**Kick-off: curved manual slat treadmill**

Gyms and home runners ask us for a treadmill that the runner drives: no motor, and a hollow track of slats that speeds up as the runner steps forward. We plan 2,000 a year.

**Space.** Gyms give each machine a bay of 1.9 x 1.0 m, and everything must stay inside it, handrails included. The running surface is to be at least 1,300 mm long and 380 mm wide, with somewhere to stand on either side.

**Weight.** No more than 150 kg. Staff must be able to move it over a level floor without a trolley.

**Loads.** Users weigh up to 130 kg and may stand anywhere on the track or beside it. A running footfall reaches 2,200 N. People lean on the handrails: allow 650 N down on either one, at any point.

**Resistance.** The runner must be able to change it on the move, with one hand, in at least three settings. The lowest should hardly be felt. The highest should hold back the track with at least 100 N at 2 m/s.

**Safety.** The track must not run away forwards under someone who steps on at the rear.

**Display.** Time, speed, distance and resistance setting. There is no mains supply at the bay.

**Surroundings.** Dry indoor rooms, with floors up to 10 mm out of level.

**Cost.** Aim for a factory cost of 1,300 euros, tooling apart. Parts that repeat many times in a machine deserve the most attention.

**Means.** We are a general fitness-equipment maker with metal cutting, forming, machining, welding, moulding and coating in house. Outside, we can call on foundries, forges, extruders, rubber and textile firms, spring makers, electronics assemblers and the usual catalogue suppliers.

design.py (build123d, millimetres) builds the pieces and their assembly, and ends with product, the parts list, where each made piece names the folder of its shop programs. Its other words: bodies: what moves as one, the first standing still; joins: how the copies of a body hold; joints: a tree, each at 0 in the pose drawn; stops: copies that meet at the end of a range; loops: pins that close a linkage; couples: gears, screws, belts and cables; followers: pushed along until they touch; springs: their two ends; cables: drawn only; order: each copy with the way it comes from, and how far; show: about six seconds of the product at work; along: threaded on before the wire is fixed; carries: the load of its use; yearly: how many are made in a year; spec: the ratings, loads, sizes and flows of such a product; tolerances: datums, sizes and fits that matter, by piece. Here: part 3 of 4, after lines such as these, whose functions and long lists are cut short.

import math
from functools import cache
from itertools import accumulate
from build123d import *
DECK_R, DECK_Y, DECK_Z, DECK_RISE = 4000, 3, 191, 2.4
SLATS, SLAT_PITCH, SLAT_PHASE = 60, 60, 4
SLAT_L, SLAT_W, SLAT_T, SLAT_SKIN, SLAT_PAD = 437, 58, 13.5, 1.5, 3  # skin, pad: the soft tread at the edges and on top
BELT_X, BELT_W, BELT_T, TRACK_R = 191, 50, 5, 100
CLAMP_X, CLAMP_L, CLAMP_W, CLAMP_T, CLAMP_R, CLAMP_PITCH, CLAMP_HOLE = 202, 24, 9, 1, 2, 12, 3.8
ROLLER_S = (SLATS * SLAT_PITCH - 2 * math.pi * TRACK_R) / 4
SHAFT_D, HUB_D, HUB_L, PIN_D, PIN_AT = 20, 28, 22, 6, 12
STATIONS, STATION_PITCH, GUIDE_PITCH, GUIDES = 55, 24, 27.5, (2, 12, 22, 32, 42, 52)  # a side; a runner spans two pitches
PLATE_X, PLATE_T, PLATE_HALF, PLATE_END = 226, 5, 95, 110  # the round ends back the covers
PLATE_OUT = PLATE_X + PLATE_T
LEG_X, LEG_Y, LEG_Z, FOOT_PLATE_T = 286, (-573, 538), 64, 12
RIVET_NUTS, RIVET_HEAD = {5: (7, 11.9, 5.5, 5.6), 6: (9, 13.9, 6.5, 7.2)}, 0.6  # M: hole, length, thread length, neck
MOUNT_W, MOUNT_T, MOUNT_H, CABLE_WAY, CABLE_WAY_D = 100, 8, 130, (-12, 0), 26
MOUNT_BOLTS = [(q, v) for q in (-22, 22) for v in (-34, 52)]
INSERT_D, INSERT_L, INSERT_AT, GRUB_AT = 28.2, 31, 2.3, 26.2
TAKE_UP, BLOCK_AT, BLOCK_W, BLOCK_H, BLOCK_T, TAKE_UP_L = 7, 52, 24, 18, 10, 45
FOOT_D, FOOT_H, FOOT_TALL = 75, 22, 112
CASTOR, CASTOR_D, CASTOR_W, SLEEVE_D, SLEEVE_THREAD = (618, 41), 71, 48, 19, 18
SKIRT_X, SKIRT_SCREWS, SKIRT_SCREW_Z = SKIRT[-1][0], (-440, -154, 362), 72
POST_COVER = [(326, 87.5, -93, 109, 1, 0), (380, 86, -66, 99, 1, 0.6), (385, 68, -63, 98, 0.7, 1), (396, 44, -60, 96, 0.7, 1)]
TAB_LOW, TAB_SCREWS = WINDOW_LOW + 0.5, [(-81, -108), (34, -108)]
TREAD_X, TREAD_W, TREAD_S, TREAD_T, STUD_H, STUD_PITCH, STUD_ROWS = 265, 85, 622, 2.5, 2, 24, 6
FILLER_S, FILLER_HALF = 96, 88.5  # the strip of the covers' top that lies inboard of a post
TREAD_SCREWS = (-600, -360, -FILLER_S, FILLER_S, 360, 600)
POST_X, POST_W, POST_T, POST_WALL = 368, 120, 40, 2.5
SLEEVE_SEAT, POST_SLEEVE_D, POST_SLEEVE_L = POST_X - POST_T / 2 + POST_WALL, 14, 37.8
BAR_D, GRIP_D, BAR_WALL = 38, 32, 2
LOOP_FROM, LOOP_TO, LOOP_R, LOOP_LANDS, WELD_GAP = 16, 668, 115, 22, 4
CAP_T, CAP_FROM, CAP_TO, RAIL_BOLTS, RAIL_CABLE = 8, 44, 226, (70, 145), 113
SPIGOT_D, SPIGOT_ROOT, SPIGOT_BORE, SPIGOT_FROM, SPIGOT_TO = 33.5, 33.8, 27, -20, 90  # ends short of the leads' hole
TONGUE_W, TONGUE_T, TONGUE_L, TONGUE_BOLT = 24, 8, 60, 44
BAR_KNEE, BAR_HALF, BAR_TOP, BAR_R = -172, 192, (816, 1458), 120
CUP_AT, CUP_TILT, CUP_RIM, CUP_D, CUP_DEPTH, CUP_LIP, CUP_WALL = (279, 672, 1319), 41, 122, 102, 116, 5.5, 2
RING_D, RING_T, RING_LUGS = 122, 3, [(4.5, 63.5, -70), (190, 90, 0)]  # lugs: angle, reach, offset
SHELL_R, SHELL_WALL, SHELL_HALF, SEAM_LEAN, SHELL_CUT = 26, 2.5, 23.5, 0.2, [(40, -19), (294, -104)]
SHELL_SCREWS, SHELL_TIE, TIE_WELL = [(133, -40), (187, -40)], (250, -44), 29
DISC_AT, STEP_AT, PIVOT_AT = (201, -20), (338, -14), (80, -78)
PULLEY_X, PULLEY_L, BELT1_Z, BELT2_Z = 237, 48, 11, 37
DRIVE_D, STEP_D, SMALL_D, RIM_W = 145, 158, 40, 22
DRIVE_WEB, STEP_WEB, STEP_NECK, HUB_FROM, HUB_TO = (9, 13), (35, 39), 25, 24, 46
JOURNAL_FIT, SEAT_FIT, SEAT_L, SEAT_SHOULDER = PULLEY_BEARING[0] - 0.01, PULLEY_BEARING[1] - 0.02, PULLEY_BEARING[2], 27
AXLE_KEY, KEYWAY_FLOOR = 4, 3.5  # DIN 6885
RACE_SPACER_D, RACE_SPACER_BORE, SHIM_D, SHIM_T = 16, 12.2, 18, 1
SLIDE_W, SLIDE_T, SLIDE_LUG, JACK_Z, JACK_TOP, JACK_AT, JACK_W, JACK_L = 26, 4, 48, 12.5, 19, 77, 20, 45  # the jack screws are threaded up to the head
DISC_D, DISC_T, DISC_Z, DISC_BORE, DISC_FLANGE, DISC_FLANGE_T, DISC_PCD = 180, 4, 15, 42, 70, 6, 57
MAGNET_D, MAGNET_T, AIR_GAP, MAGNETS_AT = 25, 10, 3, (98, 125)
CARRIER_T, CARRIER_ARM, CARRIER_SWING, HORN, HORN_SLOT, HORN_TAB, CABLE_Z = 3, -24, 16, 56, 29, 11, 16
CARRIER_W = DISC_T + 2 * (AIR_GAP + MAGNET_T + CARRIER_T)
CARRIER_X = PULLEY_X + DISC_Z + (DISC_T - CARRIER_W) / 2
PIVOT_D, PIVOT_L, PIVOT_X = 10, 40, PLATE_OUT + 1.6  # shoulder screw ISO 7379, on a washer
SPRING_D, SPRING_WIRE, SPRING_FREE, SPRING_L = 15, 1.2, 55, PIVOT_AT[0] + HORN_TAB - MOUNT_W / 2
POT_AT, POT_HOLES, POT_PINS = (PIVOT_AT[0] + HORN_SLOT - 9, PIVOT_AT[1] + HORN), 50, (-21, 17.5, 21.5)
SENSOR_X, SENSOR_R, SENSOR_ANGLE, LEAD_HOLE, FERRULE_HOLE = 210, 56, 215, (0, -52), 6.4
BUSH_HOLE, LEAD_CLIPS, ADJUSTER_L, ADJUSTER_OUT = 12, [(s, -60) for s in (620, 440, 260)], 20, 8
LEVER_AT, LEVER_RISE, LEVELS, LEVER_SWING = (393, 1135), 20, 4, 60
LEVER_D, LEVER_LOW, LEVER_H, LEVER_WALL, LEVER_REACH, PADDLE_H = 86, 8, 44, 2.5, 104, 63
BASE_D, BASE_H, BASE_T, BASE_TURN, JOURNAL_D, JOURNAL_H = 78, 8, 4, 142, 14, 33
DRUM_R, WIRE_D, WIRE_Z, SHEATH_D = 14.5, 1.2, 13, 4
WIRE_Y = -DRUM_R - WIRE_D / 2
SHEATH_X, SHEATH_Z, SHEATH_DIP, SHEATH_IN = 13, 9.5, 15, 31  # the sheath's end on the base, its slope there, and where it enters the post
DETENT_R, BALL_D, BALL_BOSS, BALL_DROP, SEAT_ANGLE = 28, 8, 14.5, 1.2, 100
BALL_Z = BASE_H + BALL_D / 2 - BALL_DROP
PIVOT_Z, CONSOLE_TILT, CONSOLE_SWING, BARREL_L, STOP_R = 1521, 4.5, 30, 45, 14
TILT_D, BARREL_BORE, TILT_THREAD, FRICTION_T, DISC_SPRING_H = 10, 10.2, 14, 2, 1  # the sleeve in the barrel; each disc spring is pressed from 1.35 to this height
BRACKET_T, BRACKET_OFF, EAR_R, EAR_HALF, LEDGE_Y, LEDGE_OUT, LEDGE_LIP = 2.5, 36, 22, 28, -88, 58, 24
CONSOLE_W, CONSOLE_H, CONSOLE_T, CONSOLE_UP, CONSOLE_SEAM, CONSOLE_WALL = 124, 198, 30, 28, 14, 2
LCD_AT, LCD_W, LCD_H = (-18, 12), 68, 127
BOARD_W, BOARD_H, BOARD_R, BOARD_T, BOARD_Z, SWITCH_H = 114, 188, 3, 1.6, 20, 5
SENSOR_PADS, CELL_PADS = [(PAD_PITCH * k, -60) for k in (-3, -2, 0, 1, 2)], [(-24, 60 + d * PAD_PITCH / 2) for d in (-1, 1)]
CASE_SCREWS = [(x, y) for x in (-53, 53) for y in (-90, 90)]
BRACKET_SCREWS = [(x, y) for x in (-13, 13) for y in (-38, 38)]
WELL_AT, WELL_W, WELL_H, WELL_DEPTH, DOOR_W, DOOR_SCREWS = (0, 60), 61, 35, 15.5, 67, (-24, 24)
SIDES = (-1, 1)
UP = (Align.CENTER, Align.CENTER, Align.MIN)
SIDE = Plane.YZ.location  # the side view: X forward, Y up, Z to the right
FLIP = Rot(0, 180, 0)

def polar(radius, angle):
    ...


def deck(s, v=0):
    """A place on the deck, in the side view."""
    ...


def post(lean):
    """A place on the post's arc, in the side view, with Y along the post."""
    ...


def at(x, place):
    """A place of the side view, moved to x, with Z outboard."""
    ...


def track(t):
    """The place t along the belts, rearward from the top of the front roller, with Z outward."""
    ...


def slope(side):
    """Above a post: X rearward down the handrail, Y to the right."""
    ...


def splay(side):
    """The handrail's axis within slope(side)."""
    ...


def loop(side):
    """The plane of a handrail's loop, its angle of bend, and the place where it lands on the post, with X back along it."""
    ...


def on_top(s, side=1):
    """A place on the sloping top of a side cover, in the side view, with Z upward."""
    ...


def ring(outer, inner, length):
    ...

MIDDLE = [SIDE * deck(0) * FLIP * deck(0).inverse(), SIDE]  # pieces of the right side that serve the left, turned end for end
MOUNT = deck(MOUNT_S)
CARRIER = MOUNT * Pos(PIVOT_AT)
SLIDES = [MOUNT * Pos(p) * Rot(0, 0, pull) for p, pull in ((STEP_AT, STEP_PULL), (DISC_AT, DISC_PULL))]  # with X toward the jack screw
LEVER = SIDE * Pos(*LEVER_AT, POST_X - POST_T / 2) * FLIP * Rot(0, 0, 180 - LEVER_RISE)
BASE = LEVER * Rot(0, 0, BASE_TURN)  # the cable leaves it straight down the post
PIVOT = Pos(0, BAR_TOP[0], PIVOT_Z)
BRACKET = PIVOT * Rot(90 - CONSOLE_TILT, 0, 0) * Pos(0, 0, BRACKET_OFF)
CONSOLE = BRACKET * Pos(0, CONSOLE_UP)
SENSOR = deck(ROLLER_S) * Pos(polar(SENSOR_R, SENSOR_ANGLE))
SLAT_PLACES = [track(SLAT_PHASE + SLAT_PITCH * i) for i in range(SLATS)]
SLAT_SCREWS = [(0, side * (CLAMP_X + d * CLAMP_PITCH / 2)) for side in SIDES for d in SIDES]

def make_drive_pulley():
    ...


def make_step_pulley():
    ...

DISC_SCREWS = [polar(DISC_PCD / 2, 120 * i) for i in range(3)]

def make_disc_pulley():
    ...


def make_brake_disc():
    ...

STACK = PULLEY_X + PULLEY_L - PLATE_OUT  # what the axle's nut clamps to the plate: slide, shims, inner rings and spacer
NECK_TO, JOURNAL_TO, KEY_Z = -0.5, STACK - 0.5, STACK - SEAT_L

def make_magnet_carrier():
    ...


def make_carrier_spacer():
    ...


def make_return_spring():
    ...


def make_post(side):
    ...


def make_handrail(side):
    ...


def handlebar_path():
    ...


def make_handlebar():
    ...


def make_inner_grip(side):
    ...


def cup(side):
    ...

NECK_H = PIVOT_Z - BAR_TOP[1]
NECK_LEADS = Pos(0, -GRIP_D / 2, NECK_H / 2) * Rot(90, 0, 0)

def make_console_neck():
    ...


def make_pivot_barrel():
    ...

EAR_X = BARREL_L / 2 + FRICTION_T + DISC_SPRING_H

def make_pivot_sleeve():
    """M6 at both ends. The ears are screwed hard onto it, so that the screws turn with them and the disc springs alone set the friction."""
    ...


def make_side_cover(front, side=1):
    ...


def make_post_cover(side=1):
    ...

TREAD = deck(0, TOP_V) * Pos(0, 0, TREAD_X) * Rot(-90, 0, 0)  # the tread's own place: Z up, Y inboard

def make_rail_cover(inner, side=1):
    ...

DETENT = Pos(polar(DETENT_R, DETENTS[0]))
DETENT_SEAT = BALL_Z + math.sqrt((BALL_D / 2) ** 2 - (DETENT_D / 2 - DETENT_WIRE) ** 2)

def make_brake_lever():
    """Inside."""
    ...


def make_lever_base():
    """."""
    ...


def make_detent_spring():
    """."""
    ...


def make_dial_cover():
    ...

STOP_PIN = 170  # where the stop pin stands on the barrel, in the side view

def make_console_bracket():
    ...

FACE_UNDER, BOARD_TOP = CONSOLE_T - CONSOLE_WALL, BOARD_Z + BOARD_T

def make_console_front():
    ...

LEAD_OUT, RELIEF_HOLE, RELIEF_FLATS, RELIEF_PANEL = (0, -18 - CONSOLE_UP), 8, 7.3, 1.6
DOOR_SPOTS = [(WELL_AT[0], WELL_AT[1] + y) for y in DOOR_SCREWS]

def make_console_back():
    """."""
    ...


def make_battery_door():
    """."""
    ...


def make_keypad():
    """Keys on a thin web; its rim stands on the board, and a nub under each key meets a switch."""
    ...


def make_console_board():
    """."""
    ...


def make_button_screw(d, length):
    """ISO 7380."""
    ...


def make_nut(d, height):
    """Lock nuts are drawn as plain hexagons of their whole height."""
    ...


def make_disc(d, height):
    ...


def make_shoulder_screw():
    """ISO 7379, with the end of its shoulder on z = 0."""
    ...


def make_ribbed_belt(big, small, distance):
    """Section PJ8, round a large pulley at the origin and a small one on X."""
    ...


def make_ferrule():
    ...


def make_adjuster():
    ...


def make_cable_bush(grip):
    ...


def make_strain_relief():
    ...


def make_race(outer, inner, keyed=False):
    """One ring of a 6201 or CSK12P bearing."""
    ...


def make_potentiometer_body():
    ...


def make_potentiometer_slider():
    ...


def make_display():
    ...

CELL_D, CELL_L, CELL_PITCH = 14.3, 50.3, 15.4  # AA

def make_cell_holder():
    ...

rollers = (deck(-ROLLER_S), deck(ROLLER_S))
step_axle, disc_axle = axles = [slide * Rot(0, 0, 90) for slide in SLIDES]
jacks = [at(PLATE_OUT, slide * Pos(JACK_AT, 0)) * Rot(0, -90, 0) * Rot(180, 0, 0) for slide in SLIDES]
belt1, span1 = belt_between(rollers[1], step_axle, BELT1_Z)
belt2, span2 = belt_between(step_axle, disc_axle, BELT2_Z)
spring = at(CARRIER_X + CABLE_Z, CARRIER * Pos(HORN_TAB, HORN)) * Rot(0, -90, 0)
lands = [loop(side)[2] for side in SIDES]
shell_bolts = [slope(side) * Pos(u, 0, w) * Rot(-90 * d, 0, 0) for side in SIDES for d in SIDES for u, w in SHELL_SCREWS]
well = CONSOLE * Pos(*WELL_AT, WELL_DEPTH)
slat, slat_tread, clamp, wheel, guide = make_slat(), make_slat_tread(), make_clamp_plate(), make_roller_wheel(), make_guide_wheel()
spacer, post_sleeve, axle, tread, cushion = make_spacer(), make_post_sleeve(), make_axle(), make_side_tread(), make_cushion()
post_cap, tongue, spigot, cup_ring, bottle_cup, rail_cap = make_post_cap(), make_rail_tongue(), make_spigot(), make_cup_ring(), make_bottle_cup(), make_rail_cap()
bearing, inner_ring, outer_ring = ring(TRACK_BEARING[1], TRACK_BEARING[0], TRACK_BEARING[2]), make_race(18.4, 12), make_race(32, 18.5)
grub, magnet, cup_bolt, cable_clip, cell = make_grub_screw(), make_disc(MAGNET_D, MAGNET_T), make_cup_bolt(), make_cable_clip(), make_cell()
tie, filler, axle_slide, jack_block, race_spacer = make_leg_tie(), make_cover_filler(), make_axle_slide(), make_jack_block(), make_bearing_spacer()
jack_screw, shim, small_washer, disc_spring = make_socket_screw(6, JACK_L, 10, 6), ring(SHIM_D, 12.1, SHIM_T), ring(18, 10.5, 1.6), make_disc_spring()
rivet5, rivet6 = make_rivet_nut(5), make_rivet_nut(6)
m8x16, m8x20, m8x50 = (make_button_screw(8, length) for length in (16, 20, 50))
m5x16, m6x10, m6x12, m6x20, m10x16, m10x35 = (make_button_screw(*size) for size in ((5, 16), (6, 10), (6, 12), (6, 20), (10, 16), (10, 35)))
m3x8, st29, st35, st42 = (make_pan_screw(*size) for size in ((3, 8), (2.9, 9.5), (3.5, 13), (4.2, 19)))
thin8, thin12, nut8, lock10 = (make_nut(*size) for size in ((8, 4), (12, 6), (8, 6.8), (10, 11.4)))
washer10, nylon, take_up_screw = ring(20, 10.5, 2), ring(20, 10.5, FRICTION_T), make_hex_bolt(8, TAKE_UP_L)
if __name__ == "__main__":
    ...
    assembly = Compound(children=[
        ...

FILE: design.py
        *[SIDE * p * Pos(0, 0, BELT_T / 2) * slat_tread for p in SLAT_PLACES],  # Slat tread
        *[SIDE * p * Pos(0, side * CLAMP_X, -BELT_T / 2 - CLAMP_T) * clamp for p in SLAT_PLACES for side in SIDES],  # Clamp plate
        *[SIDE * p * Pos(*spot, -BELT_T / 2 - CLAMP_T) * FLIP * st35 for p in SLAT_PLACES for spot in SLAT_SCREWS],  # Slat screw
        at(PULLEY_X, rollers[1]) * make_drive_pulley(),  # Drive pulley-1

        at(PULLEY_X + DRIVE_WEB[0] - 4, SENSOR) * make_disc(10, 4),  # Speed magnet-1
        at(SENSOR_X, SENSOR) * make_disc(8, 30),  # Reed sensor-1
        at(PLATE_X, SENSOR) * FLIP * thin8,  # Sensor nut-1
        *[at(PLATE_X, deck(*p)) * FLIP * cable_clip for p in LEAD_CLIPS],  # Cable clip
        at(PLATE_X, MOUNT * Pos(LEAD_HOLE)) * FLIP * make_cable_bush(PLATE_T),  # Plate bush-1
        slope(1) * splay(1) * Pos(RAIL_CABLE, 0, -BAR_D / 2) * make_cable_bush(CAP_T),  # Post bush-1
        Pos(0, *BAR_TOP) * NECK_LEADS * make_cable_bush(3.5),  # Neck bush-1
        *[at(PLATE_OUT, p) * axle for p in axles],  # Axle
        *[at(PLATE_OUT, p) * axle_slide for p in SLIDES],  # Axle slide
        *[at(PULLEY_X - k * SHIM_T, p) * shim for p in axles for k in (2, 1)],  # Axle shim
        *[at(PULLEY_X + SEAT_L, p) * race_spacer for p in axles],  # Bearing spacer
        *[at(PLATE_OUT + STACK, p) * small_washer for p in axles],  # Axle washer
        *[at(PLATE_OUT + STACK + 1.6, p) * lock10 for p in axles],  # Axle nut
        *[place * jack_block for place in jacks],  # Jack block
        *[place * Pos(JACK_Z, 0, PLATE_T) * jack_screw for place in jacks],  # Jack screw
        at(PULLEY_X, step_axle) * make_step_pulley(),  # Step pulley-1
        at(PULLEY_X, disc_axle) * make_disc_pulley(),  # Disc pulley-1
        *[at(PULLEY_X + z, p) * inner_ring for p, z in ((step_axle, 0), (disc_axle, 0), (disc_axle, PULLEY_L - SEAT_L))],  # Bearing inner ring
        *[at(PULLEY_X + z, p) * outer_ring for p, z in ((step_axle, 0), (disc_axle, 0), (disc_axle, PULLEY_L - SEAT_L))],  # Bearing outer ring

        at(PLATE_OUT + KEY_Z, step_axle) * make_race(18.4, 12, keyed=True),  # One-way inner ring-1
        at(PLATE_OUT + KEY_Z, step_axle) * outer_ring,  # One-way outer ring-1
        at(PLATE_OUT + KEY_Z, step_axle) * Pos(-KEYWAY_FLOOR - AXLE_KEY / 2, 0) * Box(AXLE_KEY, AXLE_KEY, SEAT_L, align=UP),  # Axle key-1
        at(PULLEY_X + DISC_Z, disc_axle) * make_brake_disc(),  # Brake disc-1
        *[at(PULLEY_X + DISC_Z, disc_axle * Pos(p)) * FLIP * m6x10 for p in DISC_SCREWS],  # Disc screw
        belt1 * make_ribbed_belt(DRIVE_D, SMALL_D, span1),  # First ribbed belt-1
        belt2 * make_ribbed_belt(STEP_D, SMALL_D, span2),  # Second ribbed belt-1

        at(CARRIER_X, CARRIER) * make_magnet_carrier(),  # Magnet carrier-1
        *[at(CARRIER_X + z, CARRIER * Pos(polar(r, CARRIER_ARM))) * magnet for z in (CARRIER_T, CARRIER_W - CARRIER_T - MAGNET_T) for r in MAGNETS_AT],  # Brake magnet
        at(PIVOT_X, CARRIER) * make_carrier_spacer(),  # Carrier spacer-1
        at(PIVOT_X, CARRIER) * make_shoulder_screw(),  # Carrier screw-1
        at(PLATE_OUT, CARRIER) * ring(16, 8.4, 1.6),  # Carrier washer-1
        at(PLATE_X, CARRIER) * FLIP * nut8,  # Carrier nut-1
        spring * make_return_spring(),  # Return spring-1
        spring * Pos(0, 0, -CARRIER_T) * FLIP * make_ferrule(),  # Cable ferrule-1
        spring * Pos(0, 0, SPRING_L + MOUNT_T + ADJUSTER_OUT) * make_adjuster(),  # Cable adjuster-1
        spring * Pos(0, 0, SPRING_L + MOUNT_T) * make_nut(6, 3),  # Adjuster nut-1
        at(PLATE_X, MOUNT * Pos(POT_AT)) * make_potentiometer_body(),  # Potentiometer body-1
        at(PLATE_X, CARRIER * Pos(HORN_SLOT, HORN)) * make_potentiometer_slider(),  # Potentiometer slider-1
        *[at(PLATE_OUT, MOUNT * Pos(POT_AT) * Pos(d * POT_HOLES / 2, 0)) * m3x8 for d in SIDES],  # Potentiometer screw
        *[place * cushion for place in MIDDLE],  # Cushion
        SIDE * make_side_cover(True, -1),  # Left front cover-1
        SIDE * make_side_cover(True),  # Right front cover-1
        SIDE * make_side_cover(False, -1),  # Left rear cover-1
        SIDE * make_side_cover(False),  # Right rear cover-1
        *[place * deck(side * FILLER_S) * deck(0).inverse() * TREAD * filler for side, place in zip(SIDES, MIDDLE)],  # Cover filler
        *[place * TREAD * tread for place in MIDDLE],  # Side tread
        *[place * on_top(s) * Pos(0, 0, TREAD_T) * st42 for place in MIDDLE for s in TREAD_SCREWS],  # Tread screw
        *[at(side * SKIRT_X, Pos(y, SKIRT_SCREW_Z)) * m5x16 for side in SIDES for y in SKIRT_SCREWS],  # Skirt screw
        SIDE * MOUNT * make_post_cover(-1),  # Left post cover-1
        SIDE * MOUNT * make_post_cover(),  # Right post cover-1
        *[at(side * POST_COVER[0][0], MOUNT * Pos(p)) * m5x16 for side in SIDES for p in TAB_SCREWS],  # Post cover screw
        SIDE * Pos(0, 0, -POST_X) * make_post(-1),  # Left post-1
        SIDE * Pos(0, 0, POST_X) * make_post(1),  # Right post-1
        *[at(side * (SLEEVE_SEAT + POST_SLEEVE_L), MOUNT * Pos(p)) * m8x50 for side in SIDES for p in MOUNT_BOLTS],  # Post bolt
        *[at(side * SLEEVE_SEAT, MOUNT * Pos(p)) * post_sleeve for side in SIDES for p in MOUNT_BOLTS],  # Post sleeve
        *[slope(side) * splay(side) * Pos(RAIL_BOLTS[1], 0, -BAR_D / 2) * post_sleeve for side in SIDES],  # Rail sleeve
        *[slope(side) * Pos(0, 0, -(BAR_D + CAP_T) / 2) * Rot(90 - 90 * side, 0, 0) * post_cap for side in SIDES],  # Post cap
        *[place * Pos(0, 0, -TONGUE_W / 2) * tongue for place in lands],  # Rail tongue
        make_handrail(-1),  # Left handrail-1
        make_handrail(1),  # Right handrail-1
        *[place * Rot(0, 90, 0) * rail_cap for place in lands],  # Rail cap
        *[place * Pos(TONGUE_BOLT, 0, -BAR_D / 2) * FLIP * m8x16 for place in lands],  # Lower rail screw
        *[slope(side) * splay(side) * Pos(u, 0, grip - BAR_D / 2) * m8x50 for side in SIDES for u, grip in zip(RAIL_BOLTS, (BAR_D, POST_SLEEVE_L))],  # Upper rail screw
        make_handlebar(),  # Handlebar-1
        *[slope(side) * splay(side) * spigot for side in SIDES],  # Spigot
        make_inner_grip(-1),  # Left grip-1
        make_inner_grip(1),  # Right grip-1
        *[cup(side) * Pos(0, 0, -CUP_LIP - RING_T / 2) * Rot(0, 90 - 90 * side, 0) * cup_ring for side in SIDES],  # Cup ring
        *[cup(side) * bottle_cup for side in SIDES],  # Bottle cup
        Pos(0, *BAR_TOP) * make_console_neck(),  # Console neck-1
        PIVOT * SIDE * Rot(0, 0, STOP_PIN) * make_pivot_barrel(),  # Pivot barrel-1
        PIVOT * at(BARREL_L / 2 - 10.5, Pos(polar(STOP_R, STOP_PIN))) * ring(4, 2.4, 16),  # Stop pin-1
        slope(-1) * make_rail_cover(False, -1),  # Left outer rail cover-1
        slope(-1) * make_rail_cover(True, -1),  # Left inner rail cover-1
        slope(1) * make_rail_cover(True),  # Right inner rail cover-1
        slope(1) * make_rail_cover(False),  # Right outer rail cover-1
        *[place * Pos(0, 0, POST_T / 2) * rivet5 for place in shell_bolts],  # Post rivet nut
        *[place * Pos(0, 0, SHELL_HALF) * m5x16 for place in shell_bolts],  # Rail cover screw
        *[slope(side) * Pos(SHELL_TIE[0], side * (TIE_WELL - SHELL_HALF), SHELL_TIE[1]) * Rot(90 * side, 0, 0) * st29 for side in SIDES],  # Tie screw
        LEVER * rivet6,  # Lever rivet nut-1
        BASE * make_lever_base(),  # Lever base-1
        LEVER * make_brake_lever(),  # Brake lever-1
        BASE * DETENT * Pos(0, 0, DETENT_SEAT) * make_detent_spring(),  # Detent spring-1
        BASE * DETENT * Pos(0, 0, BALL_Z) * Solid.make_sphere(BALL_D / 2),  # Detent ball-1
        LEVER * Pos(0, 0, JOURNAL_H) * ring(18, 6.4, 1.6),  # Lever washer-1
        LEVER * Pos(0, 0, JOURNAL_H + 1.6) * make_button_screw(6, 50),  # Lever screw-1
        LEVER * Pos(0, 0, LEVER_H - 1.5) * make_dial_cover(),  # Dial cover-1
        BRACKET * make_console_bracket(),  # Console bracket-1
        PIVOT * SIDE * make_pivot_sleeve(),  # Pivot sleeve-1
        *[PIVOT * at(side * BARREL_L / 2, Pos()) * nylon for side in SIDES],  # Friction washer
        *[PIVOT * at(side * (EAR_X - DISC_SPRING_H), Pos()) * disc_spring for side in SIDES],  # Disc spring
        *[PIVOT * at(side * (EAR_X + BRACKET_T), Pos()) * m6x12 for side in SIDES],  # Pivot screw
        CONSOLE * make_console_front(),  # Console front-1
        CONSOLE * make_keypad(),  # Keypad-1
        CONSOLE * Pos(*LCD_AT, FACE_UNDER) * make_display(),  # Display-1
        CONSOLE * Pos(0, 0, BOARD_Z) * make_console_board(),  # Console board-1
        CONSOLE * make_console_back(),  # Console back-1
        CONSOLE * Pos(*LEAD_OUT, CONSOLE_WALL - RELIEF_PANEL) * FLIP * make_strain_relief(),  # Strain relief-1
        *[CONSOLE * Pos(*p, BOARD_Z - CONSOLE_WALL) * FLIP * st29 for p in CASE_SCREWS],  # Case screw
        well * make_cell_holder(),  # Cell holder-1
        *[well * Pos(0, d * CELL_PITCH / 2, -1 - CELL_D / 2) * Rot(0, 90 * d, 0) * Pos(0, 0, -CELL_L / 2) * cell for d in SIDES],  # Cell
        CONSOLE * Pos(WELL_AT) * make_battery_door(),  # Battery door-1
        *[CONSOLE * Pos(*p, -CONSOLE_WALL) * FLIP * st29 for p in DOOR_SPOTS],  # Door screw
        *[BRACKET * Pos(*p, -BRACKET_T) * FLIP * st35 for p in BRACKET_SCREWS],  # Console screw
    ])


# ---------------------------------------------------------------- product
def copies(name, last, first=1):
    return [f"{name}-{n}" for n in range(first, last + 1)]


def spot(place):
    return [round(v, 3) for v in place.position]


def way(place, axis=(0, 0, 1)):
    return [round(v, 5) for v in (place * Pos(axis)).position - place.position]


def made(folder, material, finish, **more):
    return {"folder": folder, "material": material, "finish": finish, **more}


def unit(name, material, finish, grams, **more):
    return {"bought": name, "material": material, "finish": finish, "grams": grams, **more}


def thread(male, d, pitch, start, end):
    return {"male": male, "d": d, "pitch": pitch, "from": start, "to": end}


def hinge(name, place, on="frame", axis=(0, 0, 1), **more):
    return {"name": name, "type": "hinge", "on": on, "moves": name, "at": spot(place), "axis": way(place, axis), **more}


def put(names, source, travel):
    return {"put": [names] if isinstance(names, str) else names, "from": list(source), "travel": travel}


def group(name, *steps):
    return {"group": name, "steps": [{"put": [step]} if isinstance(step, str) else step for step in steps]}


STEEL, TURNING, ALLOY, NYLON = "mild steel S235", "free-cutting steel 11SMnPb30", "aluminium A380", "PA6-GF30"
PAINT, PLASTIC, BLACK, ZINC = "#c4c7cc paint", "#d2d4d7 plastic", "#303236 plastic", "zinc steel"
UCFL = "two-bolt ball bearing unit, size 204"
POT = "linear potentiometer 10k, travel 30"
CLUTCH = "one-way ball bearing CSK12P, 12 x 32 x 10, keyed bore"
PIECES = {
    **{name: made(name.lower().replace(" ", "_").replace("-", "_"), STEEL, PAINT) for name in (
        "Cross tube", "Bearing rail", "Front plate", "Rear plate", "Take-up block", "Side beam", "Rear leg", "Front leg", "Foot plate", "Wheel lug",
        "Cover support", "Post mount", "Left post", "Right post", "Post sleeve", "Post cap", "Rail tongue", "Left handrail", "Right handrail",
        "Handlebar", "Spigot", "Left grip", "Right grip", "Cup ring", "Console neck", "Pivot barrel", "Console bracket", "Leg tie", "Jack block")},
    "Rail sleeve": made("post_sleeve", STEEL, PAINT),
    **{name: made(name.lower().replace(" ", "_"), "PP", PLASTIC) for name in (
        "Left front cover", "Right front cover", "Left rear cover", "Right rear cover", "Left post cover", "Right post cover", "Cover filler", "Bottle cup")},
    **{name: made(name.lower().replace(" ", "_"), "ABS", PLASTIC) for name in (
        "Left outer rail cover", "Left inner rail cover", "Right inner rail cover", "Right outer rail cover", "Rail cap", "Dial cover",
        "Console front", "Console back", "Battery door")},
    "Side tread": made("side_tread", "PP", BLACK),
    "Cushion": made("cushion", "rubber EPDM", "black rubber"),
    "Slat": made("slat", NYLON, BLACK),
    "Slat tread": made("slat_tread", "TPU", "#9a9da3 plastic"),
    "Clamp plate": made("clamp_plate", "galvanised steel DX51D", ZINC),
    "Roller wheel": made("roller_wheel", NYLON, BLACK),
    "Guide wheel": made("guide_wheel", "acetal (POM)", "white plastic"),
    "Spacer": made("spacer", "structural steel S355", ZINC),
    **{name: made(name.lower().replace(" ", "_"), STEEL, ZINC) for name in ("Carrier spacer", "Bearing spacer", "Axle slide", "Magnet carrier")},
    **{name: made(name.lower().replace(" ", "_"), TURNING, ZINC) for name in ("Wheel sleeve", "Pivot sleeve")},
    "Rear shaft": made("rear_shaft", "steel C45", "blackened steel"),
    "Front shaft": made("front_shaft", "steel C45", "blackened steel"),
    "Axle": made("axle", "steel C45", "blackened steel"),
    "Drive pulley": made("drive_pulley", ALLOY, "aluminium"),
    "Step pulley": made("step_pulley", ALLOY, "aluminium"),
    "Disc pulley": made("disc_pulley", TURNING, "blackened steel"),
    "Brake disc": made("brake_disc", "aluminium 5052-H32", "aluminium"),
    "Return spring": made("return_spring", "spring steel", "blackened steel"),
    "Detent spring": made("detent_spring", "spring steel", "blackened steel"),
    "Lever base": made("lever_base", "acetal (POM)", BLACK),
    "Brake lever": made("brake_lever", NYLON, PLASTIC),
    "Keypad": made("keypad", "silicone", "light grey plastic"),
    "Console board": made("console_board", "FR4", "green"),
    "Foot": unit("levelling foot M12, base 75, 300 kg", "zinc steel with a rubber pad", "black rubber", 210, threads=[thread(True, 12, 1.75, [0, 0, FOOT_TALL], [0, 0, FOOT_H + 3])]),
    "Transport wheel": unit("solid wheel 71 x 48, plain bore 19", "PA6", BLACK, 150),
    "Bearing housing": unit(UCFL, "cast iron", "green paint", 388),
    "Bearing insert": unit(UCFL, "bearing steel 100Cr6", "bright steel", 72, threads=[thread(False, 6, 1, [SHAFT_D / 2, 0, GRUB_AT], [INSERT_D / 2, 0, GRUB_AT])]),
    "Spring pin": unit("slotted spring pin ISO 8752 6 x 30", "spring steel", "blackened steel", 4),
    "Stop pin": unit("slotted spring pin ISO 8752 4 x 16", "spring steel", "blackened steel", 1),
    **{f"{side} carrier belt": unit("flat aramid-corded belt 50 x 5 x 3600, punched", "TPU", "black rubber", 1080, flexible=True) for side in ("Left", "Right")},
    "First ribbed belt": unit("ribbed belt 8 PJ 965", "rubber EPDM", "black rubber", 70),
    "Second ribbed belt": unit("ribbed belt 8 PJ 610", "rubber EPDM", "black rubber", 44),
    "One-way inner ring": unit(CLUTCH, "bearing steel 100Cr6", "bright steel", 12),
    "One-way outer ring": unit(CLUTCH, "bearing steel 100Cr6", "bright steel", 28),
    "Reed sensor": unit("reed switch M8 x 30, 0.5 A, two leads", "brass", "nickel", 9, threads=[thread(True, 8, 1.25, [0, 0, 0], [0, 0, 30])]),
    "Potentiometer body": unit(POT, ZINC, ZINC, 5.2, threads=[thread(False, 3, 0.5, [d * POT_HOLES / 2, 0, -1], [d * POT_HOLES / 2, 0, 0]) for d in SIDES]),
    "Potentiometer slider": unit(POT, "acetal (POM)", BLACK, 0.5),
    # Poles alternate along each cheek and attract across the disc: about 1, 15, 70 and 130 N on the track at 2 m/s. Neodymium would lock it
    "Brake magnet": unit("hard ferrite disc magnet Y30, 25 x 10", "ferrite", "dark grey plastic", 24),
    **{name: unit(f"blind rivet nut M{d}, reduced head, sheet 0.5-3, steel", ZINC, ZINC, grams,
                  threads=[thread(False, d, pitch, [0, 0, RIVET_NUTS[d][2] - RIVET_NUTS[d][1]], [0, 0, -RIVET_NUTS[d][1]])])
       for name, d, pitch, grams in (("Post rivet nut", 5, 0.8, 1.6), ("Leg rivet nut", 6, 1, 3.4), ("Lever rivet nut", 6, 1, 3.4))},
    **{f"{name} bush": unit(f"push-in rubber cable grommet, hole 12, bore 8, grip {grip}", "rubber", "black rubber", 1.2) for name, grip in (("Plate", PLATE_T), ("Post", CAP_T), ("Neck", 3.5))},
    "Cable clip": unit("self-adhesive cable clip 14 x 14, for 5 mm", "PA6", BLACK, 0.6),
    "Strain relief": unit("strain relief bushing, hole 8 x 7.3, round cord 3.8", "PA6", BLACK, 0.54),
    "Cable ferrule": unit("Bowden wire end piece 6 x 6 with collar, crimped on", "brass", "nickel", 2),
    "Cable adjuster": unit("Bowden cable adjuster M6 x 20", "brass", "nickel", 8, threads=[thread(True, 6, 1, [0, 0, -ADJUSTER_L], [0, 0, 0])]),

    "Take-up bolt": unit("cup head bolt with short square neck ISO 8678 M10 x 35, 8.8", ZINC, ZINC, 31, threads=[thread(True, 10, 1.5, [0, 0, -35], [0, 0, -9])]),
    "Carrier screw": unit("shoulder screw 10 x 40, M8, ISO 7379, 12.9", "alloy steel 12.9", "blackened steel", 38.9, threads=[thread(True, 8, 1.25, [0, 0, -2.8], [0, 0, -13])]),
    "Axle shim": unit("shim ring 12 x 18 x 1, steel, DIN 988", "steel", "bright steel", 1.1),
    "Axle washer": unit("small washer ISO 7092 M10", "mild steel", ZINC, 2.1),
    "Disc spring": unit("disc spring 20 x 10.2 x 0.8, free height 1.35, 750 N at height 0.95", "spring steel 51CrV4", "blackened steel", 1.46),
    "Axle key": unit("parallel key 4 x 4 x 10, DIN 6885 form B", "steel C45", "bright steel", 1.3),
    "Display": unit("segment LCD 74 x 133 with an I2C driver on its glass, 3 V, with pins", "glass", "#a9b5a4 plastic", 75),
    "Cell holder": unit("battery holder 2 x AA with contacts, 3 V", "ABS", BLACK, 9),
    **{name: {"bought": standard} for standard, names in {
        "BEARING 608": ("Track bearing",), "BEARING 6201": ("Bearing inner ring", "Bearing outer ring"),
        "MAGNET 10x4": ("Speed magnet",), "CELL AA": ("Cell",), "BALL 8": ("Detent ball",),
        "ISO7380 M5x16": ("Skirt screw", "Post cover screw", "Rail cover screw"), "ISO7380 M6x10": ("Disc screw",), "ISO7380 M6x20": ("Support screw",),
        "ISO7380 M6x50": ("Lever screw",), "ISO7380 M6x12": ("Pivot screw",), "ISO7380 M8x16": ("Lower rail screw",), "ISO7380 M8x20": ("Bearing bolt",),
        "ISO7380 M8x50": ("Post bolt", "Upper rail screw"), "ISO7380 M10x16": ("Wheel screw",),
        "ISO7380 M10x35": ("Housing bolt",), "ISO4017 M8x45": ("Take-up screw",), "ISO7045 M3x8": ("Potentiometer screw",), "ISO4026 M6x5": ("Grub screw",),
        "ISO4035 M6": ("Adjuster nut",), "ISO4035 M8": ("Take-up nut", "Sensor nut"), "ISO4035 M12": ("Foot nut",), "ISO4032 M8": ("Carrier nut",),
        "ISO7040 M10": ("Housing nut", "Axle nut"), "ISO7089 M10": ("Housing washer",), "ISO7089 M8": ("Carrier washer",), "ISO4762 M6x45": ("Jack screw",),
        "NYLON M10": ("Friction washer",), "TAPPING 2.9x9.5": ("Tie screw", "Case screw", "Door screw"), "TAPPING 3.5x13": ("Slat screw", "Console screw"),
        "TAPPING 4.2x19": ("Tread screw",)}.items() for name in names},
    "Lever washer": unit("large washer ISO 7093 M6", "mild steel", ZINC, 2.8),
}

LEAD_SLAT, RUN, RUN_STEP = 12, 6 * SLAT_PITCH, SLAT_PITCH / 4

DECK_ARC = math.degrees(24 * SLAT_PITCH / (DECK_R - TRACK_R))  # the slats of the running surface
LINKS = [(i, i - 1) for i in range(LEAD_SLAT + 1, LEAD_SLAT + SLATS // 2 + 1)] + [(i, i + 1) for i in range(LEAD_SLAT - 1, LEAD_SLAT - SLATS // 2, -1)]


def slat_name(i):
    return f"slat {i % SLATS + 1}"


def bend_point(i, other, run=0):
    """Where the belts bend between two slats when the track has run so far."""
    ends = [track(SLAT_PHASE + SLAT_PITCH * k + run) * Pos(d * SLAT_PITCH / 2, -BELT_X, 0.1 - BELT_T / 2) for k, d in ((i, i - other), (other, other - i))]
    return (ends[0].position + ends[1].position) / 2


def angle_between(before, after):
    return math.degrees(math.atan2(before.cross(after).Z, before.dot(after)))


def slat_hinge(i, on):
    """From 6 degrees hollow to 40 degrees round a roller."""
    bent = angle_between(*(Plane(SLAT_PLACES[k % SLATS]).z_dir for k in (on, i)))
    limits = sorted(round((i - on) * limit - bent, 1) for limit in (-6, 40))
    return hinge(slat_name(i), SIDE * Pos(bend_point(i, on)), slat_name(on), (0, 0, 1), range=limits, limp=True)


def slat_turn(i, run):
    return angle_between(*(bend_point(i, i + 1, t) - bend_point(i, i - 1, t) for t in (0, run)))


def running(run):
    bends = {slat_name(i): round((slat_turn(i, run) - slat_turn(on, run) + 180) % 360 - 180, 3) for i, on in LINKS}
    return {"move": {"front roller": math.degrees(run / TRACK_R), slat_name(LEAD_SLAT): slat_turn(LEAD_SLAT, run), **bends}, "seconds": 0.15, "steady": True}


X, Y, Z = (1, 0, 0), (0, 1, 0), (0, 0, 1)
BODIES = {
    "frame": [],
    "rear roller": ["Rear shaft-1", *copies("Roller wheel", 2), *copies("Spring pin", 2), *copies("Bearing insert", 2), *copies("Grub screw", 2)],
    "front roller": ["Front shaft-1", *copies("Roller wheel", 4, 3), *copies("Spring pin", 5, 3), *copies("Bearing insert", 4, 3), *copies("Grub screw", 4, 3),
                     "Drive pulley-1", "Speed magnet-1"],
    "step pulley": ["Step pulley-1", "Bearing outer ring-1", "One-way outer ring-1"],
    "disc": ["Disc pulley-1", "Brake disc-1", *copies("Disc screw", 3), *copies("Bearing outer ring", 3, 2)],
    "magnets": ["Magnet carrier-1", *copies("Brake magnet", 4), "Cable ferrule-1"],
    "slider": ["Potentiometer slider-1"],
    "lever": ["Brake lever-1", "Detent spring-1", "Dial cover-1"],
    "detent": ["Detent ball-1"],
    "console": ["Console bracket-1", "Console front-1", "Console back-1", "Keypad-1", "Display-1", "Console board-1", "Cell holder-1", "Battery door-1", "Strain relief-1",
                *copies("Case screw", 4), *copies("Cell", 2), *copies("Door screw", 2), *copies("Console screw", 4),
                "Pivot sleeve-1", *copies("Pivot screw", 2), *copies("Disc spring", 2), *copies("Friction washer", 2)],
    "left wheel": ["Transport wheel-1"],
    "right wheel": ["Transport wheel-2"],
    **{slat_name(i): [f"Slat-{i + 1}", f"Slat tread-{i + 1}", *copies("Clamp plate", 2 * i + 2, 2 * i + 1), *copies("Slat screw", 4 * i + 4, 4 * i + 1)] for i in range(SLATS)},
}
JOINTS = [
    hinge("front roller", SIDE * deck(ROLLER_S)), hinge("rear roller", SIDE * deck(-ROLLER_S)),
    hinge("step pulley", at(PULLEY_X, MOUNT * Pos(STEP_AT))), hinge("disc", at(PULLEY_X, MOUNT * Pos(DISC_AT))),
    hinge("magnets", at(CARRIER_X, CARRIER), range=[0, CARRIER_SWING]),
    {**hinge("slider", at(PLATE_X, MOUNT * Pos(POT_AT)), axis=(-1, 0, 0), range=[-6, 24]), "type": "slide"},
    hinge("lever", LEVER, axis=(0, 0, -1), range=[0, LEVER_SWING], holds_by=["Detent ball-1", "Lever base-1"]),
    {**hinge("detent", BASE * DETENT * Pos(0, 0, BALL_Z), "lever", range=[0, BALL_DROP + 0.2]), "type": "slide"},
    hinge("console", PIVOT, axis=(-1, 0, 0), range=[0, CONSOLE_SWING], holds_by=["Friction washer-1", "Pivot barrel-1"]),
    *[hinge(name, at(side * LEG_X, Pos(CASTOR))) for side, name in zip(SIDES, ("left wheel", "right wheel"))],
    hinge(slat_name(LEAD_SLAT), SIDE * deck(0, DECK_R), range=[-DECK_ARC, DECK_ARC], limp=True),
    *[slat_hinge(i, on) for i, on in LINKS],
]
GUIDE_PAIRS = list(zip(copies("Guide wheel", 2 * len(GUIDES)), [f"Track bearing-{k * STATIONS + i + 1}" for k in (0, 1) for i in GUIDES]))
WELDS = [pair for n, side in ((1, "Left"), (2, "Right")) for pair in (
    *[(f"Bearing rail-{n}", tube) for tube in copies("Cross tube", 3)],
    (f"Rear plate-{n}", "Cross tube-1"), (f"Front plate-{n}", "Cross tube-2"), (f"Front plate-{n}", "Cross tube-3"), (f"Take-up block-{n}", f"Rear plate-{n}"),
    *[(f"Side beam-{n}", f"{other}-{n}") for other in ("Front plate", "Rear plate", "Rear leg", "Front leg")],
    (f"Foot plate-{2 * n - 1}", f"Rear leg-{n}"), (f"Foot plate-{2 * n}", f"Front leg-{n}"), *[(lug, f"Front leg-{n}") for lug in copies("Wheel lug", 2 * n, 2 * n - 1)],
    *[(f"Leg tie-{4 * n - 3 + k}", f"{'Rear' if k < 2 else 'Front'} {other}-{n}") for k in range(4) for other in ("plate", "leg")],
    (f"Jack block-{n}", "Front plate-2"), (f"Rail sleeve-{n}", f"{side} handrail-1"), (f"Post mount-{n}", f"Front plate-{n}"), (f"Post mount-{n}", f"Side beam-{n}"),
    (f"Post cap-{n}", f"{side} post-1"), (f"Rail tongue-{n}", f"{side} post-1"), *[(sleeve, f"{side} post-1") for sleeve in copies("Post sleeve", 4 * n, 4 * n - 3)],
    (f"Spigot-{n}", "Handlebar-1"), (f"{side} grip-1", "Handlebar-1"), (f"Cup ring-{n}", "Handlebar-1"), (f"Cup ring-{n}", f"{side} grip-1"))
] + [("Console neck-1", "Handlebar-1"), ("Pivot barrel-1", "Console neck-1"), ("Carrier nut-1", "Front plate-2")]
PRESSED = [
    *[(f"Spring pin-{n}", f"Roller wheel-{n}") for n in range(1, 5)], ("Spring pin-5", "Drive pulley-1"), ("Stop pin-1", "Pivot barrel-1"),
    ("Bearing outer ring-1", "Step pulley-1"), ("One-way outer ring-1", "Step pulley-1"), ("Bearing outer ring-2", "Disc pulley-1"), ("Bearing outer ring-3", "Disc pulley-1")]
SNAPPED = [("Bottle cup-1", "Cup ring-1"), ("Bottle cup-2", "Cup ring-2"), ("Strain relief-1", "Console back-1"),
           ("Plate bush-1", "Front plate-2"), ("Post bush-1", "Post cap-2"), ("Neck bush-1", "Console neck-1")]
CRIMPED = [*zip(copies("Post rivet nut", 8), ["Left post-1"] * 4 + ["Right post-1"] * 4), ("Lever rivet nut-1", "Right post-1"),
           *zip(copies("Leg rivet nut", 4), ("Rear leg-1", "Front leg-1", "Rear leg-2", "Front leg-2"))]
OVERMOULDED = [*GUIDE_PAIRS, *zip(copies("Slat tread", SLATS), copies("Slat", SLATS))]
GLUED = [*[(magnet, "Magnet carrier-1") for magnet in copies("Brake magnet", 4)], ("Speed magnet-1", "Drive pulley-1"),
         ("Cushion-1", "Side beam-1"), ("Cushion-2", "Side beam-2"), ("Cell holder-1", "Console back-1"), ("Dial cover-1", "Brake lever-1"),
         *[(clip, "Front plate-2") for clip in copies("Cable clip", len(LEAD_CLIPS))]]
JOINS = [[*pair, how] for how, pairs in {"weld": WELDS, "press": PRESSED, "snap": SNAPPED, "crimp": CRIMPED, "glue": GLUED, "overmould": OVERMOULDED,
                                         "solder": [("Display-1", "Console board-1")]}.items() for pair in pairs]


def sideways(travel, **names):
    """Copies that come from the left, and as many from the right; a negative travel: from the middle."""
    count = lambda n, k: copies(n[0].replace("_up", "-up").replace("_", " "), (k + 1) * n[1], k * n[1] + 1)
    return [put([c for n in names.items() for c in count(n, k)], (math.copysign(1, side * travel), 0, 0), abs(travel)) for k, side in enumerate(SIDES)]


def axial(names, place, travel):
    """Copies that come along Z of a place."""
    return put(names, way(place, (0, 0, math.copysign(1, travel))), abs(travel))


def roller_steps(name, n):
    """A shaft with its wheels; then its bearings."""
    ahead = way(SIDE * deck(ROLLER_S if n > 1 else -ROLLER_S), X)
    return ([f"{name} shaft-1", *[put(f"Roller wheel-{n + k}", (side, 0, 0), 170) for k, side in enumerate(SIDES)], put(copies("Spring pin", n + 1, n), ahead, 130)],
            [*[put([f"Bearing housing-{n + k}", f"Bearing insert-{n + k}"], (side, 0, 0), 100) for k, side in enumerate(SIDES)], put(copies("Grub screw", n + 1, n), ahead, 40)])


def slat_steps(i):
    place, lane, beside_belt = SIDE * SLAT_PLACES[i], (PLATE_X + SLAT_L / 2) / 2, (PLATE_X + BELT_X + BELT_W / 2) / 2
    move = lambda *local: spot(Pos((place * Pos(local)).position - place.position))
    plates = [{"put": [f"Clamp plate-{2 * i + k + 1}"], "turn": {"at": spot(place * Pos(0, side * CLAMP_X)), "axis": way(place), "angle": 90},
               "path": [move(0, side * (beside_belt - CLAMP_X), 0), move(0, 0, 60)]} for k, side in enumerate(SIDES)]
    screws = [{"put": [f"Slat screw-{4 * i + k + 1}"], "path": [move(0, 0, -14), move(-20, 0, -3), move(0, math.copysign(lane, y) - y, 0), move(0, 0, 60)]}
              for k, (_, y) in enumerate(SLAT_SCREWS)]
    return [*plates, group(slat_name(i), f"Slat-{i + 1}", axial(f"Slat tread-{i + 1}", place, 10)), axial(f"@{slat_name(i)}", place, 60), *screws]


def upright_steps(n, side, name):
    lands, top = loop(side)[2], slope(side)
    return [group(f"{name} loop", f"{name} handrail-1", axial(f"Rail sleeve-{n}", top, 45), put(f"Rail cap-{n}", way(lands, (-1, 0, 0)), 80)),
            group(f"{name} upright", f"{name} post-1", axial(f"Post cap-{n}", top, 20), put(f"Rail tongue-{n}", way(lands, X), 30),
                  put(copies("Post sleeve", 4 * n, 4 * n - 3), (side, 0, 0), 50), *[axial("Post bush-1", top, 30)] * (side > 0),
                  *[put(copies("Post rivet nut", 4 * n - 1 + d, 4 * n - 2 + d), (d, 0, 0), 30) for d in SIDES],
                  put(f"@{name} loop", way(lands, X), 400), axial(f"Lower rail screw-{n}", lands, -40), axial(f"Upper rail screw-{2 * n}", top, 60))]


def rail_steps(n, side, name):
    top, covers = slope(side), ((f"{name} inner rail cover-1", -side), (f"{name} outer rail cover-1", side))
    return [axial(f"Upper rail screw-{2 * n - 1}", top, 60), *[put(cover, (d, 0, 0), 60) for cover, d in covers],
            *[put(copies("Rail cover screw", 4 * n - 1 + d, 4 * n - 2 + d), (d, 0, 0), 30) for d in SIDES],
            put(f"Tie screw-{n}", (-side, 0, 0), 50), axial(f"Bottle cup-{n}", cup(side), 130)]


SPRING_SEAT = at(CARRIER_X + CABLE_Z, CARRIER * Pos(HORN_TAB, HORN))
HANDS = ((1, -1, "Left"), (2, 1, "Right"))
LEFT, BACK, DOWNWARD = (-1, 0, 0), (0, -1, 0), (0, 0, -1)
(REAR_ROLLER, REAR_BEARINGS), (FRONT_ROLLER, FRONT_BEARINGS) = roller_steps("Rear", 1), roller_steps("Front", 3)
ORDER = [
    {"put": ["Bearing rail-1"]}, put(copies("Cross tube", 3), DOWNWARD, 100), put("Bearing rail-2", Z, 100),
    *sideways(50, Front_plate=1, Rear_plate=1), *sideways(50, Take_up_block=1, Leg_tie=4), put(copies("Jack block", 2), X, 30), put("Carrier nut-1", LEFT, 15),
    put(copies("Side beam", 2), Z, 100), *sideways(100, Rear_leg=1, Front_leg=1), put(copies("Foot plate", 4), DOWNWARD, 30), put(copies("Wheel lug", 4), Y, 300),
    *sideways(150, Post_mount=1), *sideways(30, Leg_rivet_nut=2),
    *[group(f"foot {n}", f"Foot-{n}", put(f"Foot nut-{n}", Z, 80)) for n in range(1, 5)], put([f"@foot {n}" for n in range(1, 5)], DOWNWARD, 100),
    *[group(f"{name} wheel", f"Wheel sleeve-{n}", put(f"Transport wheel-{n}", X, 60)) for n, _, name in HANDS], put(["@Left wheel", "@Right wheel"], Y, 300),
    *[put([f"Wheel screw-{n}", f"Wheel screw-{n + 2}"], (side, 0, 0), 40) for n, side, _ in HANDS],
    *sideways(-20, Spacer=STATIONS),
    *[step for n, (wheel, bearing) in enumerate(GUIDE_PAIRS) for side in [1 if n >= len(GUIDES) else -1] for step in (
        group(f"guide {n + 1}", bearing, put(wheel, (side, 0, 0), 25)), put(f"@guide {n + 1}", (-side, 0, 0), 30))],
    put([name for name in copies("Track bearing", 2 * STATIONS) if name not in dict(GUIDE_PAIRS).values()], Z, 100), *sideways(-40, Bearing_bolt=STATIONS),
    *[{"put": copies(name, 2), "path": [way(SIDE * deck(-ROLLER_S), (travel, 0, 0)), [0, 0, 25]]} for name, travel in (("Take-up nut", 5), ("Take-up screw", TAKE_UP_L + 2))],
    *sideways(-45, Take_up_bolt=2), group("rear roller", *REAR_ROLLER), put("@rear roller", way(SIDE * deck(-ROLLER_S), LEFT), 250), *REAR_BEARINGS,
    group("front roller", *FRONT_ROLLER, *FRONT_BEARINGS), put("@front roller", way(SIDE * deck(ROLLER_S), X), 250),
    *[{"put": copies("Housing nut", 2 * n + 4, 2 * n + 3), "path": [[-side * 14, 0, 0], [0, 200, 0]]} for n, side, _ in HANDS],
    *[put([f"Housing washer-{2 * n + k}" for k in (-1, 0, 3, 4)], (side, 0, 0), 100) for n, side, _ in HANDS], *sideways(100, Housing_bolt=2),
    put(["Plate bush-1", *copies("Cable clip", len(LEAD_CLIPS))], LEFT, 20), put("Reed sensor-1", X, 150), {"put": ["Sensor nut-1"], "path": [[-24, 0, 0], [0, 0, -200]]},
    {"put": ["Potentiometer body-1", "Potentiometer slider-1"], "path": [[-20, 0, 0], [0, 0, -200]]},
    put(copies("Potentiometer screw", 2), X, 150), put(copies("Axle", 2), LEFT, 90),
    {"put": ["Left carrier belt-1", "Right carrier belt-1"], "in_place": "wound"}, *[step for i in range(SLATS) for step in slat_steps(i)],
    *sideways(60, Housing_nut=2), put(copies("Axle slide", 2), X, 80), *[put([f"Axle shim-{k}", f"Axle shim-{k + 2}"], X, 80) for k in (1, 2)],
    *[{"put": [f"Jack screw-{n}"], "path": [way(SIDE * slide, (JACK_L + 2, 0, 0)), [100, 0, 0]]} for n, slide in enumerate(SLIDES, 1)],
    group("disc", "Disc pulley-1", put(["Bearing inner ring-2", "Bearing outer ring-2"], LEFT, 20), put("Bearing spacer-2", X, 45),
          put(["Bearing inner ring-3", "Bearing outer ring-3"], X, 20), put("Brake disc-1", LEFT, 30), put(copies("Disc screw", 3), LEFT, 30)),
    group("step pulley", "Step pulley-1", put(["Bearing inner ring-1", "Bearing outer ring-1"], LEFT, 20), put("Bearing spacer-1", X, 45),
          put(["One-way inner ring-1", "One-way outer ring-1"], X, 20)),
    group("drive pulley", "Drive pulley-1", put("Speed magnet-1", LEFT, 10)),
    group("magnets", "Magnet carrier-1", put(copies("Brake magnet", 4), way(SIDE * CARRIER * Rot(0, 0, CARRIER_ARM), Y), 40), put("Cable ferrule-1", way(SPRING_SEAT, X), 20)),
    *[put(names, X, 100) for names in ("@disc", ["@step pulley", "@drive pulley"], ["Carrier washer-1", "Axle key-1"], "Carrier spacer-1")],
    {"put": ["@magnets"], "path": [[8, 0, 0], way(SIDE * CARRIER, (-12, -12, 0)), [100, 0, 0]]}, put(["Carrier screw-1", "Return spring-1", *copies("Axle washer", 2)], X, 100),
    put("Spring pin-5", way(SIDE * deck(ROLLER_S), X), 150),
    put("Adjuster nut-1", DOWNWARD, 100), put("Cable adjuster-1", way(SPRING_SEAT, LEFT), 22),
    {"put": ["First ribbed belt-1", "Second ribbed belt-1"], "in_place": "wound"},
    *[put(nut, X, 60) for nut in copies("Axle nut", 2)],  # the first belt is tensioned and its axle clamped, then the second
    *sideways(80, Cover_support=1), *sideways(80, Support_screw=2),
    *[step for hand in HANDS for step in upright_steps(*hand)],
    group("handlebar", "Handlebar-1", *[put(f"Spigot-{n}", way(slope(side) * splay(side), X), 60) for n, side, _ in HANDS],
          *[axial(f"Cup ring-{n}", cup(side), 60) for n, side, _ in HANDS], *[put(f"{name} grip-1", (-2 * side, -1, -0.4), 60) for _, side, name in HANDS],
          put("Console neck-1", Z, 30), put("Pivot barrel-1", Z, 30), put("Neck bush-1", BACK, 20)),
    # The leads are plugged together at the right handrail's mouth and pushed in ahead of the spigot
    put("@Left upright", LEFT, 100), put(copies("Post bolt", 4), LEFT, 60), put("@handlebar", way(slope(-1) * splay(-1), LEFT), 100),
    {"put": ["@Right upright"], "path": [way(slope(1) * splay(1), (SPIGOT_TO - LOOP_FROM + 5, 0, 0)), [100, 0, 0]]}, put(copies("Post bolt", 8, 5), X, 60),
    *[step for hand in HANDS for step in rail_steps(*hand)],
    group("lever", "Brake lever-1", axial("Detent spring-1", LEVER, -40), axial("Detent ball-1", LEVER, -20), axial("Lever base-1", LEVER, -40)),
    *[axial(name, LEVER, 60) for name in ("Lever rivet nut-1", "@lever", "Lever washer-1", "Lever screw-1", "Dial cover-1")],
    put(copies("Cushion", 2), Z, 30), *[put([f"{name} front cover-1", f"{name} rear cover-1"], (side, 0, 0), 180) for _, side, name in HANDS],
    *sideways(80, Skirt_screw=3), put(copies("Cover filler", 2), Z, 30), {"put": copies("Side tread", 2), "path": [[0, 0, 150], [0, -1600, 0]]},
    *[axial(f"Tread screw-{6 * (n - 1) + k + 1}", top * on_top(s), 30) for (n, _, _), top in zip(HANDS, MIDDLE) for k, s in enumerate(TREAD_SCREWS)],
    *[put(f"{name} post cover-1", (side, 0, 0), 90) for _, side, name in HANDS], *sideways(80, Post_cover_screw=2),
    group("board", "Console board-1", axial("Display-1", CONSOLE, 15)),
    group("console", "Console front-1", *[axial(names, CONSOLE, -40) for names in (
        "Keypad-1", "@board", "Console back-1", copies("Case screw", 4), "Cell holder-1", copies("Cell", 2), "Battery door-1", copies("Door screw", 2))],
          put("Console bracket-1", way(CONSOLE, BACK), 160), axial(["Strain relief-1", *copies("Console screw", 4)], CONSOLE, -60)),
    put("Pivot sleeve-1", X, 60), *sideways(30, Friction_washer=1), *sideways(30, Disc_spring=1),
    axial("@console", CONSOLE, 80), put("Stop pin-1", X, 30), *sideways(30, Pivot_screw=1),
]


def cable(d, finish, *runs):
    """runs: a body, and the places on it that the cable passes."""
    stops = [(body, place.position) for body, *places in runs for place in places]
    legs = [(b[1] - a[1]).normalized() for a, b in zip(stops, stops[1:])]
    ways = [legs[0], *[(a + b).normalized() for a, b in zip(legs, legs[1:])], legs[-1]]
    return {"d": d, "finish": finish, "through": [[body, spot(Pos(p)), spot(Pos(w))] for (body, p), w in zip(stops, ways)]}


def in_mount(*points):
    """Places (x, q, v) at the right post's mount."""
    return [at(x, MOUNT * Pos(q, v)) for x, q, v in points]


def in_post(q, *leans):
    return [at(POST_X, post(lean) * Pos(q, 0)) for lean in leans]

def lead(k, *start):
    """One of the five cores from the sensors to the console; their common sleeve and the plugs at post foot, handrail and neck are left out."""
    rail, bar = slope(1) * splay(1), handlebar_path()
    route = [*[at(x, MOUNT * Pos(LEAD_HOLE)) for x in (PLATE_X - 8, PLATE_OUT + 8)], *in_mount((323, -16, 2), (348, -16, 6), (362, -10, 20), (362, -6, 45), (362, -4, 65)),
             *in_post(-12, 10, 16, 22, 28, 32),
             *[rail * Pos(RAIL_CABLE + u, y, w) for u, y, w in ((4, 0, -50), (0, 0, -30), (0, 0, -12), (-15, 5, -2), (-43, 8, 0), (-70, 2, 0), (-110, 0, 0))],
             *[Pos(bar @ (t / 20)) for t in range(19, 10, -1)], *[Pos(0, BAR_TOP[0] + y, BAR_TOP[1] + z) for y, z in ((0, 14), (-5, 28), (-16, NECK_H / 2))]]
    beside = Pos(polar(1.3, 72 * k)) * Pos(0, 0, 0.7 * k - 1.4)
    ends = [CONSOLE * Pos(*LEAD_OUT, z) for z in (-10, 5)]
    return cable(1.2, "black pvc", ("frame", *start, *[beside * p for p in route]), ("console", *[beside * p for p in ends], *solder_pad(SENSOR_PADS[k])))


def solder_pad(pad):
    return [CONSOLE * Pos(*pad, BOARD_Z + z) for z in (-4, 0)]


# The sheath bends to a radius of about 40 at its tightest
SHEATH = [*[BASE * Pos(x, WIRE_Y, z) for x, z in ((SHEATH_X, SHEATH_Z), (22.5, 5.6), (SHEATH_IN, -0.8), (44, -9.3), (60, -13))], *in_post(12, 28, 22, 16, 10),
          *in_mount((375, 3, 70), (374, -2, 42), (365, -6, 17), (345, -11, -2), (318, -15, -14), (291, -14, -20), (268, -3, -22), (254, 16, -22)),
          SPRING_SEAT * Pos(-SPRING_L - MOUNT_T - ADJUSTER_OUT - 2, 0)]

CABLES = [
    cable(WIRE_D, "bright steel", ("lever", BASE * Rot(0, 0, -15) * Pos(0, WIRE_Y, WIRE_Z)), ("frame", BASE * Pos(0, WIRE_Y, WIRE_Z), *SHEATH),
          ("magnets", SPRING_SEAT * Pos(CARRIER_T + 2, 0))),
    cable(SHEATH_D, "black pvc", ("frame", *SHEATH)),
    *[lead(k, *[at(SENSOR_X - x, SENSOR * Pos(0, 3 * k - 1.5)) for x in (0, 6)], *[at(PLATE_X - 4.5, deck(s + u, v + 1.4 * k - 0.7)) for s, v in LEAD_CLIPS for u in (8, -8)])
      for k in (0, 1)],
    *[lead(k + 2, *[at(PLATE_X - x, MOUNT * Pos(POT_AT) * Pos(u, 0)) for x in (10, 18)]) for k, u in enumerate(POT_PINS)],
    *[cable(1.2, colour, ("console", CONSOLE * Pos(WELL_AT[0] - 24, WELL_AT[1] + 2 * d, WELL_DEPTH), solder_pad(pad)[1]))
      for d, colour, pad in zip(SIDES, ("red pvc", "black pvc"), CELL_PADS)],
]
